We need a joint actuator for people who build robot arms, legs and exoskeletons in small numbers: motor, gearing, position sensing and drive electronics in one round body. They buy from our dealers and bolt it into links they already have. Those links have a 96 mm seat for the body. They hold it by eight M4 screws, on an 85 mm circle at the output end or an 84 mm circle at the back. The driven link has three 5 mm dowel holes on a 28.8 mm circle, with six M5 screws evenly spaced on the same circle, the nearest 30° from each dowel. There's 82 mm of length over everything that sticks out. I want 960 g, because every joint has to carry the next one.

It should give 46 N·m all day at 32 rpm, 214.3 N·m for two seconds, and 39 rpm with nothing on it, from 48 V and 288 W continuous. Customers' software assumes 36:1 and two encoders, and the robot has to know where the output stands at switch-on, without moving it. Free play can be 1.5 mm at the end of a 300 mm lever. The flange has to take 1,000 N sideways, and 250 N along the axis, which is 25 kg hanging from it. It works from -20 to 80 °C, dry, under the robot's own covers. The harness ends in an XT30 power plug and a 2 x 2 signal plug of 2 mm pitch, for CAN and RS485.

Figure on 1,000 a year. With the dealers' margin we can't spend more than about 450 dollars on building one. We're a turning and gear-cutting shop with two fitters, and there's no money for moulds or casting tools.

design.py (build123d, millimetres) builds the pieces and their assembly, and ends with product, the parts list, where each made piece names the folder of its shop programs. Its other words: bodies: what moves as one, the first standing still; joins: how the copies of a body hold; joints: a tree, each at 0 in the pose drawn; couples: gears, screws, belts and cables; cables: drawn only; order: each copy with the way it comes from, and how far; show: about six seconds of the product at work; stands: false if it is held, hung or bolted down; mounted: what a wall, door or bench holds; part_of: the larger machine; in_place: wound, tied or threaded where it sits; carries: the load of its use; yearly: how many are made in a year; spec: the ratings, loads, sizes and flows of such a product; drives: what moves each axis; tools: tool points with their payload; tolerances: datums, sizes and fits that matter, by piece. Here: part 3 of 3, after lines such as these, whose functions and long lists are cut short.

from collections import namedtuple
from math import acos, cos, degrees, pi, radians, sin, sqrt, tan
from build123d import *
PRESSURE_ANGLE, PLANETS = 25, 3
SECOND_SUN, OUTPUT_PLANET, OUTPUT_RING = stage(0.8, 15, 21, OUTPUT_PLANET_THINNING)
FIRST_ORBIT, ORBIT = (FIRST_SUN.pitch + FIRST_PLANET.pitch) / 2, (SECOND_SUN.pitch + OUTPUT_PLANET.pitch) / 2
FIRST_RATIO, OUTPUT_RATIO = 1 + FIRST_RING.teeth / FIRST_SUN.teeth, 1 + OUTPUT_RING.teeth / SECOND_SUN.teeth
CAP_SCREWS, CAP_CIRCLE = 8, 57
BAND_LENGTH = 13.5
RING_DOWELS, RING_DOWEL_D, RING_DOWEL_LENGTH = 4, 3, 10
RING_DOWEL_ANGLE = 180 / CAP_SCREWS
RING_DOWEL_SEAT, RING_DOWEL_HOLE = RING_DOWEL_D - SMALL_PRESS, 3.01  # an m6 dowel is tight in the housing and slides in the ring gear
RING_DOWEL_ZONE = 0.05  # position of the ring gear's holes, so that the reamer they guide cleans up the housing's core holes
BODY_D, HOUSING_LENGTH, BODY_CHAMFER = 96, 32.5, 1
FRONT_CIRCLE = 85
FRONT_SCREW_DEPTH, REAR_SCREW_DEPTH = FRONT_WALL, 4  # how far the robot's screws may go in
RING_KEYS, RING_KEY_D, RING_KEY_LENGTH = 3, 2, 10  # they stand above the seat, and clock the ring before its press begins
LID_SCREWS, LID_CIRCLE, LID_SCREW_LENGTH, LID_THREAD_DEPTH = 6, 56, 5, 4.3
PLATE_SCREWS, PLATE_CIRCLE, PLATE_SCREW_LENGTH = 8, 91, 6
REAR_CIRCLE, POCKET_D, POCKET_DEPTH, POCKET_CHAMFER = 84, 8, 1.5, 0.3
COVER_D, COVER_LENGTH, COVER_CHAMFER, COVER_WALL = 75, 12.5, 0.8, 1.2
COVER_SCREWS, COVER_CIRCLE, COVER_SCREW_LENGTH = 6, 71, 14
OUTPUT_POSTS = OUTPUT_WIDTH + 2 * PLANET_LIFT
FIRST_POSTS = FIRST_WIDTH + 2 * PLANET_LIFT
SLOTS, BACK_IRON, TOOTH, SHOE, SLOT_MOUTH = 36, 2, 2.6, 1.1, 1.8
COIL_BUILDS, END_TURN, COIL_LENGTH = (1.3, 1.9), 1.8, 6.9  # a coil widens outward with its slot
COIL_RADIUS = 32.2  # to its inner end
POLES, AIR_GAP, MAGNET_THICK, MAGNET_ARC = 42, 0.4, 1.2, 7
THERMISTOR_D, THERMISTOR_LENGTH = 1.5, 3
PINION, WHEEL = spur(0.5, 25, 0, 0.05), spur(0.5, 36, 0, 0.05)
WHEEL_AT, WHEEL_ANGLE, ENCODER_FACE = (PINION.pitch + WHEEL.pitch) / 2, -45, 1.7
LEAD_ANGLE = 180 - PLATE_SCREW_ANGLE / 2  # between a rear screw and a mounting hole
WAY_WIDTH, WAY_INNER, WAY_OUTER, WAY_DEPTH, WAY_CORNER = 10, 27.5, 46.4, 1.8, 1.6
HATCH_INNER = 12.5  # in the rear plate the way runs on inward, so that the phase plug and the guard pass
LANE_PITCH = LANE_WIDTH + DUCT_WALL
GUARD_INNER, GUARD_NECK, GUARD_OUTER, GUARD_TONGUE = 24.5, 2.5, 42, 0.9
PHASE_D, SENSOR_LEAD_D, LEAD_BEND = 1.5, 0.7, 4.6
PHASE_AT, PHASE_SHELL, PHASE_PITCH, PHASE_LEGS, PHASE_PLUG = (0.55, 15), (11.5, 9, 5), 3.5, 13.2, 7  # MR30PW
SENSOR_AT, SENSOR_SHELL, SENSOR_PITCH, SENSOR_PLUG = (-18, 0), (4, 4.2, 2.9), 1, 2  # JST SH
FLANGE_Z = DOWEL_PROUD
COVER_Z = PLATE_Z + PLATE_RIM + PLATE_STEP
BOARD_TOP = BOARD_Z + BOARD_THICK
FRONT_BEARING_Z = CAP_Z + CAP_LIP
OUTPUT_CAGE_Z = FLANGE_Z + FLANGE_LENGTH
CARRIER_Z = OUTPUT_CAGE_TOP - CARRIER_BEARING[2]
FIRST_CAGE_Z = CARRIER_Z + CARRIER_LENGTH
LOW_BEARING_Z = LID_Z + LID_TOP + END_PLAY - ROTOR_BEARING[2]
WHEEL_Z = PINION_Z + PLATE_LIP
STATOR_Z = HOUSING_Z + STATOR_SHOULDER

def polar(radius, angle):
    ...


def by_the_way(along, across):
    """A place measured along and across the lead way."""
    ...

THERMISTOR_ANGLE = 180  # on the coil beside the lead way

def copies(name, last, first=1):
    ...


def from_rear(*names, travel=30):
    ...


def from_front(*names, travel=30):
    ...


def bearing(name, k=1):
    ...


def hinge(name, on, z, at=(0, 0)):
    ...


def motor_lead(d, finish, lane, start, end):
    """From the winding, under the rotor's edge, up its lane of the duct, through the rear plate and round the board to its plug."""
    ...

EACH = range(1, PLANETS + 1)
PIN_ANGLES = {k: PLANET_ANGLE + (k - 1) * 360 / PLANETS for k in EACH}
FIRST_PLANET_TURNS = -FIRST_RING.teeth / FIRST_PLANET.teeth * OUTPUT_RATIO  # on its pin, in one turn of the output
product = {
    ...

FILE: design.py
    # One turn of the output is 4.8 of the first carrier and 36 of the rotor, which runs in the gear lid and the rear plate.
    "joints": [
        hinge("output", "housing", FRONT_BEARING_Z),
        *[hinge(f"output planet {k}", "output", OUTPUT_CAGE_Z + OUTPUT_POSTS / 2, polar(ORBIT, PIN_ANGLES[k])) for k in EACH],
        hinge("first carrier", "output", CARRIER_Z),
        *[hinge(f"first planet {k}", "first carrier", FIRST_CAGE_Z + FIRST_POSTS / 2, polar(FIRST_ORBIT, PIN_ANGLES[k])) for k in EACH],
        hinge("rotor", "housing", LOW_BEARING_Z),
        hinge("encoder wheel", "housing", WHEEL_Z, polar(WHEEL_AT, WHEEL_ANGLE)),
    ],
    # The power runs from the rotor to the output, and each sun meshes with all three planets; listed from the output back
    "couples": [
        *[{"follows": f"output planet {k}", "drive": "output", "ratio": -OUTPUT_RING.teeth / OUTPUT_PLANET.teeth,
           "between": [f"Output planet-{k}", "Output ring gear-1"]} for k in EACH],
        {"follows": "first carrier", "drive": "output planet 1", "ratio": -OUTPUT_PLANET.teeth / SECOND_SUN.teeth,
         "between": ["Second sun-1", "Output planet-1"]},
        *[{"follows": f"first planet {k}", "drive": "output", "ratio": FIRST_PLANET_TURNS,
           "between": [f"First planet-{k}", "First ring gear-1"]} for k in EACH],
        {"follows": "rotor", "drive": "first planet 1", "ratio": FIRST_RATIO * OUTPUT_RATIO / FIRST_PLANET_TURNS,
         "between": ["Sun shaft-1", "First planet-1"]},
        {"follows": "encoder wheel", "drive": "rotor", "ratio": -PINION.teeth / WHEEL.teeth, "between": ["Encoder wheel-1", "Encoder pinion-1"]},
    ],
    "drives": [{"joint": "output", "by": ["Stator core-1", "Rotor yoke-1"], "rated": 46, "peak": 214.3, "speed": 234, "brake": False}],
    # The output's bearings, 24 mm apart, bear the rated 1000 N across and 250 N along the axis, or 50 N m of tilt.
    # The payload is that axial rating; on a level axis the rated torque holds 15.6 kg at 0.3 m
    "tools": [{"on": "Output flange-1", "at": [0, 0, FLANGE_Z], "payload_kg": 25}],
    # Rails: VBUS, 12 to 48 V from the robot through the XT30 (J1), 6 A rated; +12V, 0.3 A, from the step-down converter U2, for the gate drivers;
    #   +3V3, 0.2 A, from the step-down converter U3, for controller, encoders, current amplifiers and transceivers.
    # Motor: star, 0.21 ohm a phase, 6 A rated and 39.5 A for 2 s; bridge Q1 to Q6, gate drivers U4 to U6, a 1 milliohm 2 W shunt in each leg,
    #   read to 82 A; three thin-wall AWG 18 ETFE leads to the MR30 (J3). The controller's comparators shut the bridge off at 50 A.
    #   At stall one lead carries all 39.5 A: in 2 s its coils warm by 80 to 100 K, its contact by 10 K, and its shunt takes 1.6 W.
    #   That peak takes 11 to 16 A from the supply; the controller sums the winding's heat from the current and cuts it back at 180 C.
    #   It also holds the torque to the drive's peak, and cuts back when the winding's thermistor reads 120 C or the board's 90 C.
    # Braking: the robot's battery or brake chopper takes the energy. Above 56 V a comparator turns the three low sides on,
    #   so that with VBUS cut the winding takes it; the link has 100 uF at 48 V, and D1 only clips spikes.
    # Encoders: U11 on the axis reads the rotor, U10 the encoder wheel; the two angles give the output's absolute angle. Both are on the board.
    # Sensors: the winding's thermistor, two AWG 30 leads to J4; a second thermistor on the board beside the bridge.
    # Bus: CAN and RS485 on J2. There is no brake, fan or stop input: the robot's stop button and fuse cut VBUS.
    "cables": [
        *[motor_lead(PHASE_D, f"{colour} plastic", -(k + 0.5) * LANE_PITCH,
                     [*by_the_way(COIL_RADIUS + 1, -(k + 0.5) * LANE_PITCH), STATOR_Z - END_TURN - PHASE_D / 2],
                     [PHASE_AT[0] - PHASE_PLUG, PHASE_AT[1] + k * PHASE_PITCH, BOARD_TOP + PHASE_SHELL[2] / 2])
          for k, colour in ((-1, "red"), (0, "yellow"), (1, "black"))],
        *[motor_lead(SENSOR_LEAD_D, "white plastic", 1.5 * LANE_PITCH - 0.4 * k,
                     [*polar(COIL_RADIUS + THERMISTOR_LENGTH, THERMISTOR_ANGLE - 0.6 * k), STATOR_Z - END_TURN - THERMISTOR_D / 2],
                     [SENSOR_AT[0] - SENSOR_PLUG, SENSOR_AT[1] + k * SENSOR_PITCH / 2, BOARD_TOP + SENSOR_SHELL[2] / 2]) for k in (-1, 1)],
    ],
    # The ring dowels share the peak torque: their seats in the housing are reamed through the finished ring gear, screwed down on its spigot.
    # The two stay a pair, and each bears the pair's number on its joint face, beside the same dowel
    "tolerances": {
        "together": [["Motor housing", "Output ring gear"]],
        "Output ring gear": {"features": [
            {"at": [*polar(CAP_CIRCLE / 2, RING_DOWEL_ANGLE + k * 360 / RING_DOWELS), BAND_LENGTH / 2], "d": RING_DOWEL_HOLE, "position": RING_DOWEL_ZONE}
            for k in range(RING_DOWELS)]},
    },
    # Teeth and needles get 6 g of lithium EP grease, NLGI 1, as they go in; the cap, the gear lid and their sealed bearings shut it in.
    "order": [
        {"put": ["Motor housing-1"]},
        from_front(*copies("Ring dowel", RING_DOWELS)),
        from_rear(*copies("Ring key", RING_KEYS)),
        from_rear("First ring gear-1"),

        {"group": "stator", "steps": [
            {"put": ["Stator core-1"]},
            {"put": copies("Stator coil", SLOTS), "in_place": "wound"},
            from_front("Thermistor-1")]},
        from_rear("@stator"),
        from_rear("Lead duct-1"),
        {"group": "output stage", "steps": [
            {"put": ["Output flange-1"]},
            from_rear(*copies("Output dowel", PLANETS), *copies("Dowel sleeve", PLANETS)),
            from_rear("Inner shim-1", travel=35),
            from_rear(*bearing("Output"), travel=35),
            from_front("Bearing cap-1"),
            from_rear("Outer shim-1"),
            from_rear(*copies("Thrust washer", 3)),
            from_rear(*copies("Output needle set", 3)),
            from_rear(*copies("Output needle set", 6, 4)),
            from_rear(*copies("Output planet", PLANETS)),
            from_rear(*copies("Thrust washer", 6, 4)),
            from_rear("Output cage-1"),
            from_rear(*copies("Output cage screw", PLANETS), travel=35),
            from_rear("Output ring gear-1"),
            from_rear(*bearing("Output", 2))]},
        from_front("Output wave washer-1"),
        from_front("@output stage"),  # with the housing's own ring gear, mark over mark
        from_front(*copies("Cap screw", CAP_SCREWS), travel=35),
        {"group": "first stage", "steps": [
            {"put": ["First carrier-1"]},
            from_rear(*copies("First planet pin", PLANETS)),  # flush, against the press's table
            from_front("Second sun-1"),
            from_front(*bearing("Carrier")),
            from_rear(*copies("First thrust washer", 3)),
            from_rear(*copies("First needle set", PLANETS)),
            from_rear(*copies("First planet", PLANETS)),
            from_rear(*copies("First thrust washer", 6, 4)),
            from_rear("First cage-1"),
            from_rear(*copies("First cage screw", PLANETS))]},
        from_rear("@first stage", travel=50),
        from_rear("Carrier washer-1"),
        from_rear("Gear lid-1"),
        from_rear(*copies("Lid screw", LID_SCREWS)),
        from_rear("Wave washer-1"),  # holds the rotor against the rear plate's lip, which sets the encoder's gap
        {"group": "rotor", "steps": [
            {"put": ["Rotor hub-1"]},
            from_front("Sun shaft-1"),
            from_front(*bearing("Rotor")),
            from_rear(*bearing("Rotor", 2)),
            from_rear("Encoder pinion-1"),
            from_rear("Rotor encoder magnet-1"),
            from_front("Rotor yoke-1"),
            from_front("Magnet comb-1"),
            from_front(*copies("Pole magnet", POLES))]},
        from_rear("@rotor"),
        from_rear("Rear plate-1"),  # its open hatch goes down over both plugs of the stator's leads
        from_rear(*copies("Rear plate screw", PLATE_SCREWS)),
        {"put": ["Lead guard-1"], "path": [[*polar(HATCH_INNER + WAY_CORNER - GUARD_INNER, LEAD_ANGLE), 0], [0, 0, 20]]},
        from_rear("Guard screw-1"),
        {"group": "encoder wheel", "steps": [
            {"put": ["Encoder wheel-1"]},
            from_rear("Output encoder magnet-1"),
            from_front(*bearing("Wheel"))]},
        from_rear("@encoder wheel"),
        from_rear("Hatch seal-1", "Thermal pad-1"),
        {"group": "driver", "steps": [
            {"put": ["Driver board-1"]},
            from_front(*copies("MOSFET", 6)),
            from_rear("Thermistor socket-1", "Phase socket-1"),
            from_rear("Power connector-1", *copies("Power pin", 2)),
            from_rear("Signal connector-1", *copies("CAN pin", 2), *copies("RS485 pin", 2))]},
        from_rear("@driver"),
        from_rear(*copies("Board screw", 4)),
        {"put": ["Phase plug-1", "Thermistor plug-1"], "path": [[-8, 0, 0], [0, 0, 20]]},
        from_rear("Driver cover-1"),
        from_rear(*copies("Cover screw", COVER_SCREWS)),
    ],
    "show": [{"move": {"output": 180}, "seconds": 2}, {"move": {"output": -90}, "seconds": 2.5}, {"move": {"output": 0}, "seconds": 1.5}],
    "carries": [{"on": ["Output flange-1"], "newtons": 1000, "way": [1, 0, 0]}, {"on": ["Output flange-1"], "newtons": 250}],
    "stands": False,
    "mounted": ["Motor housing-1"],
    "part_of": "robot arm or leg",
    "spec": {
        "size": [BODY_D, BODY_D, COVER_Z + COVER_LENGTH], "grams": 960, "volts": 48, "watts": 288,
        "loads": [{"joint": "output", "newton_metres": 46}],
        "mates": [["Motor housing-1", f"PCD {FRONT_CIRCLE}"], ["Rear plate-1", f"PCD {REAR_CIRCLE}"], ["Output flange-1", f"PCD {2 * ORBIT:g}"]],
        # the most that the robot's M4 screws may go in; a longer one binds in the rear plate's blind thread
        "screw_depths": {"Motor housing-1": FRONT_SCREW_DEPTH, "Rear plate-1": REAR_SCREW_DEPTH},
    },
}
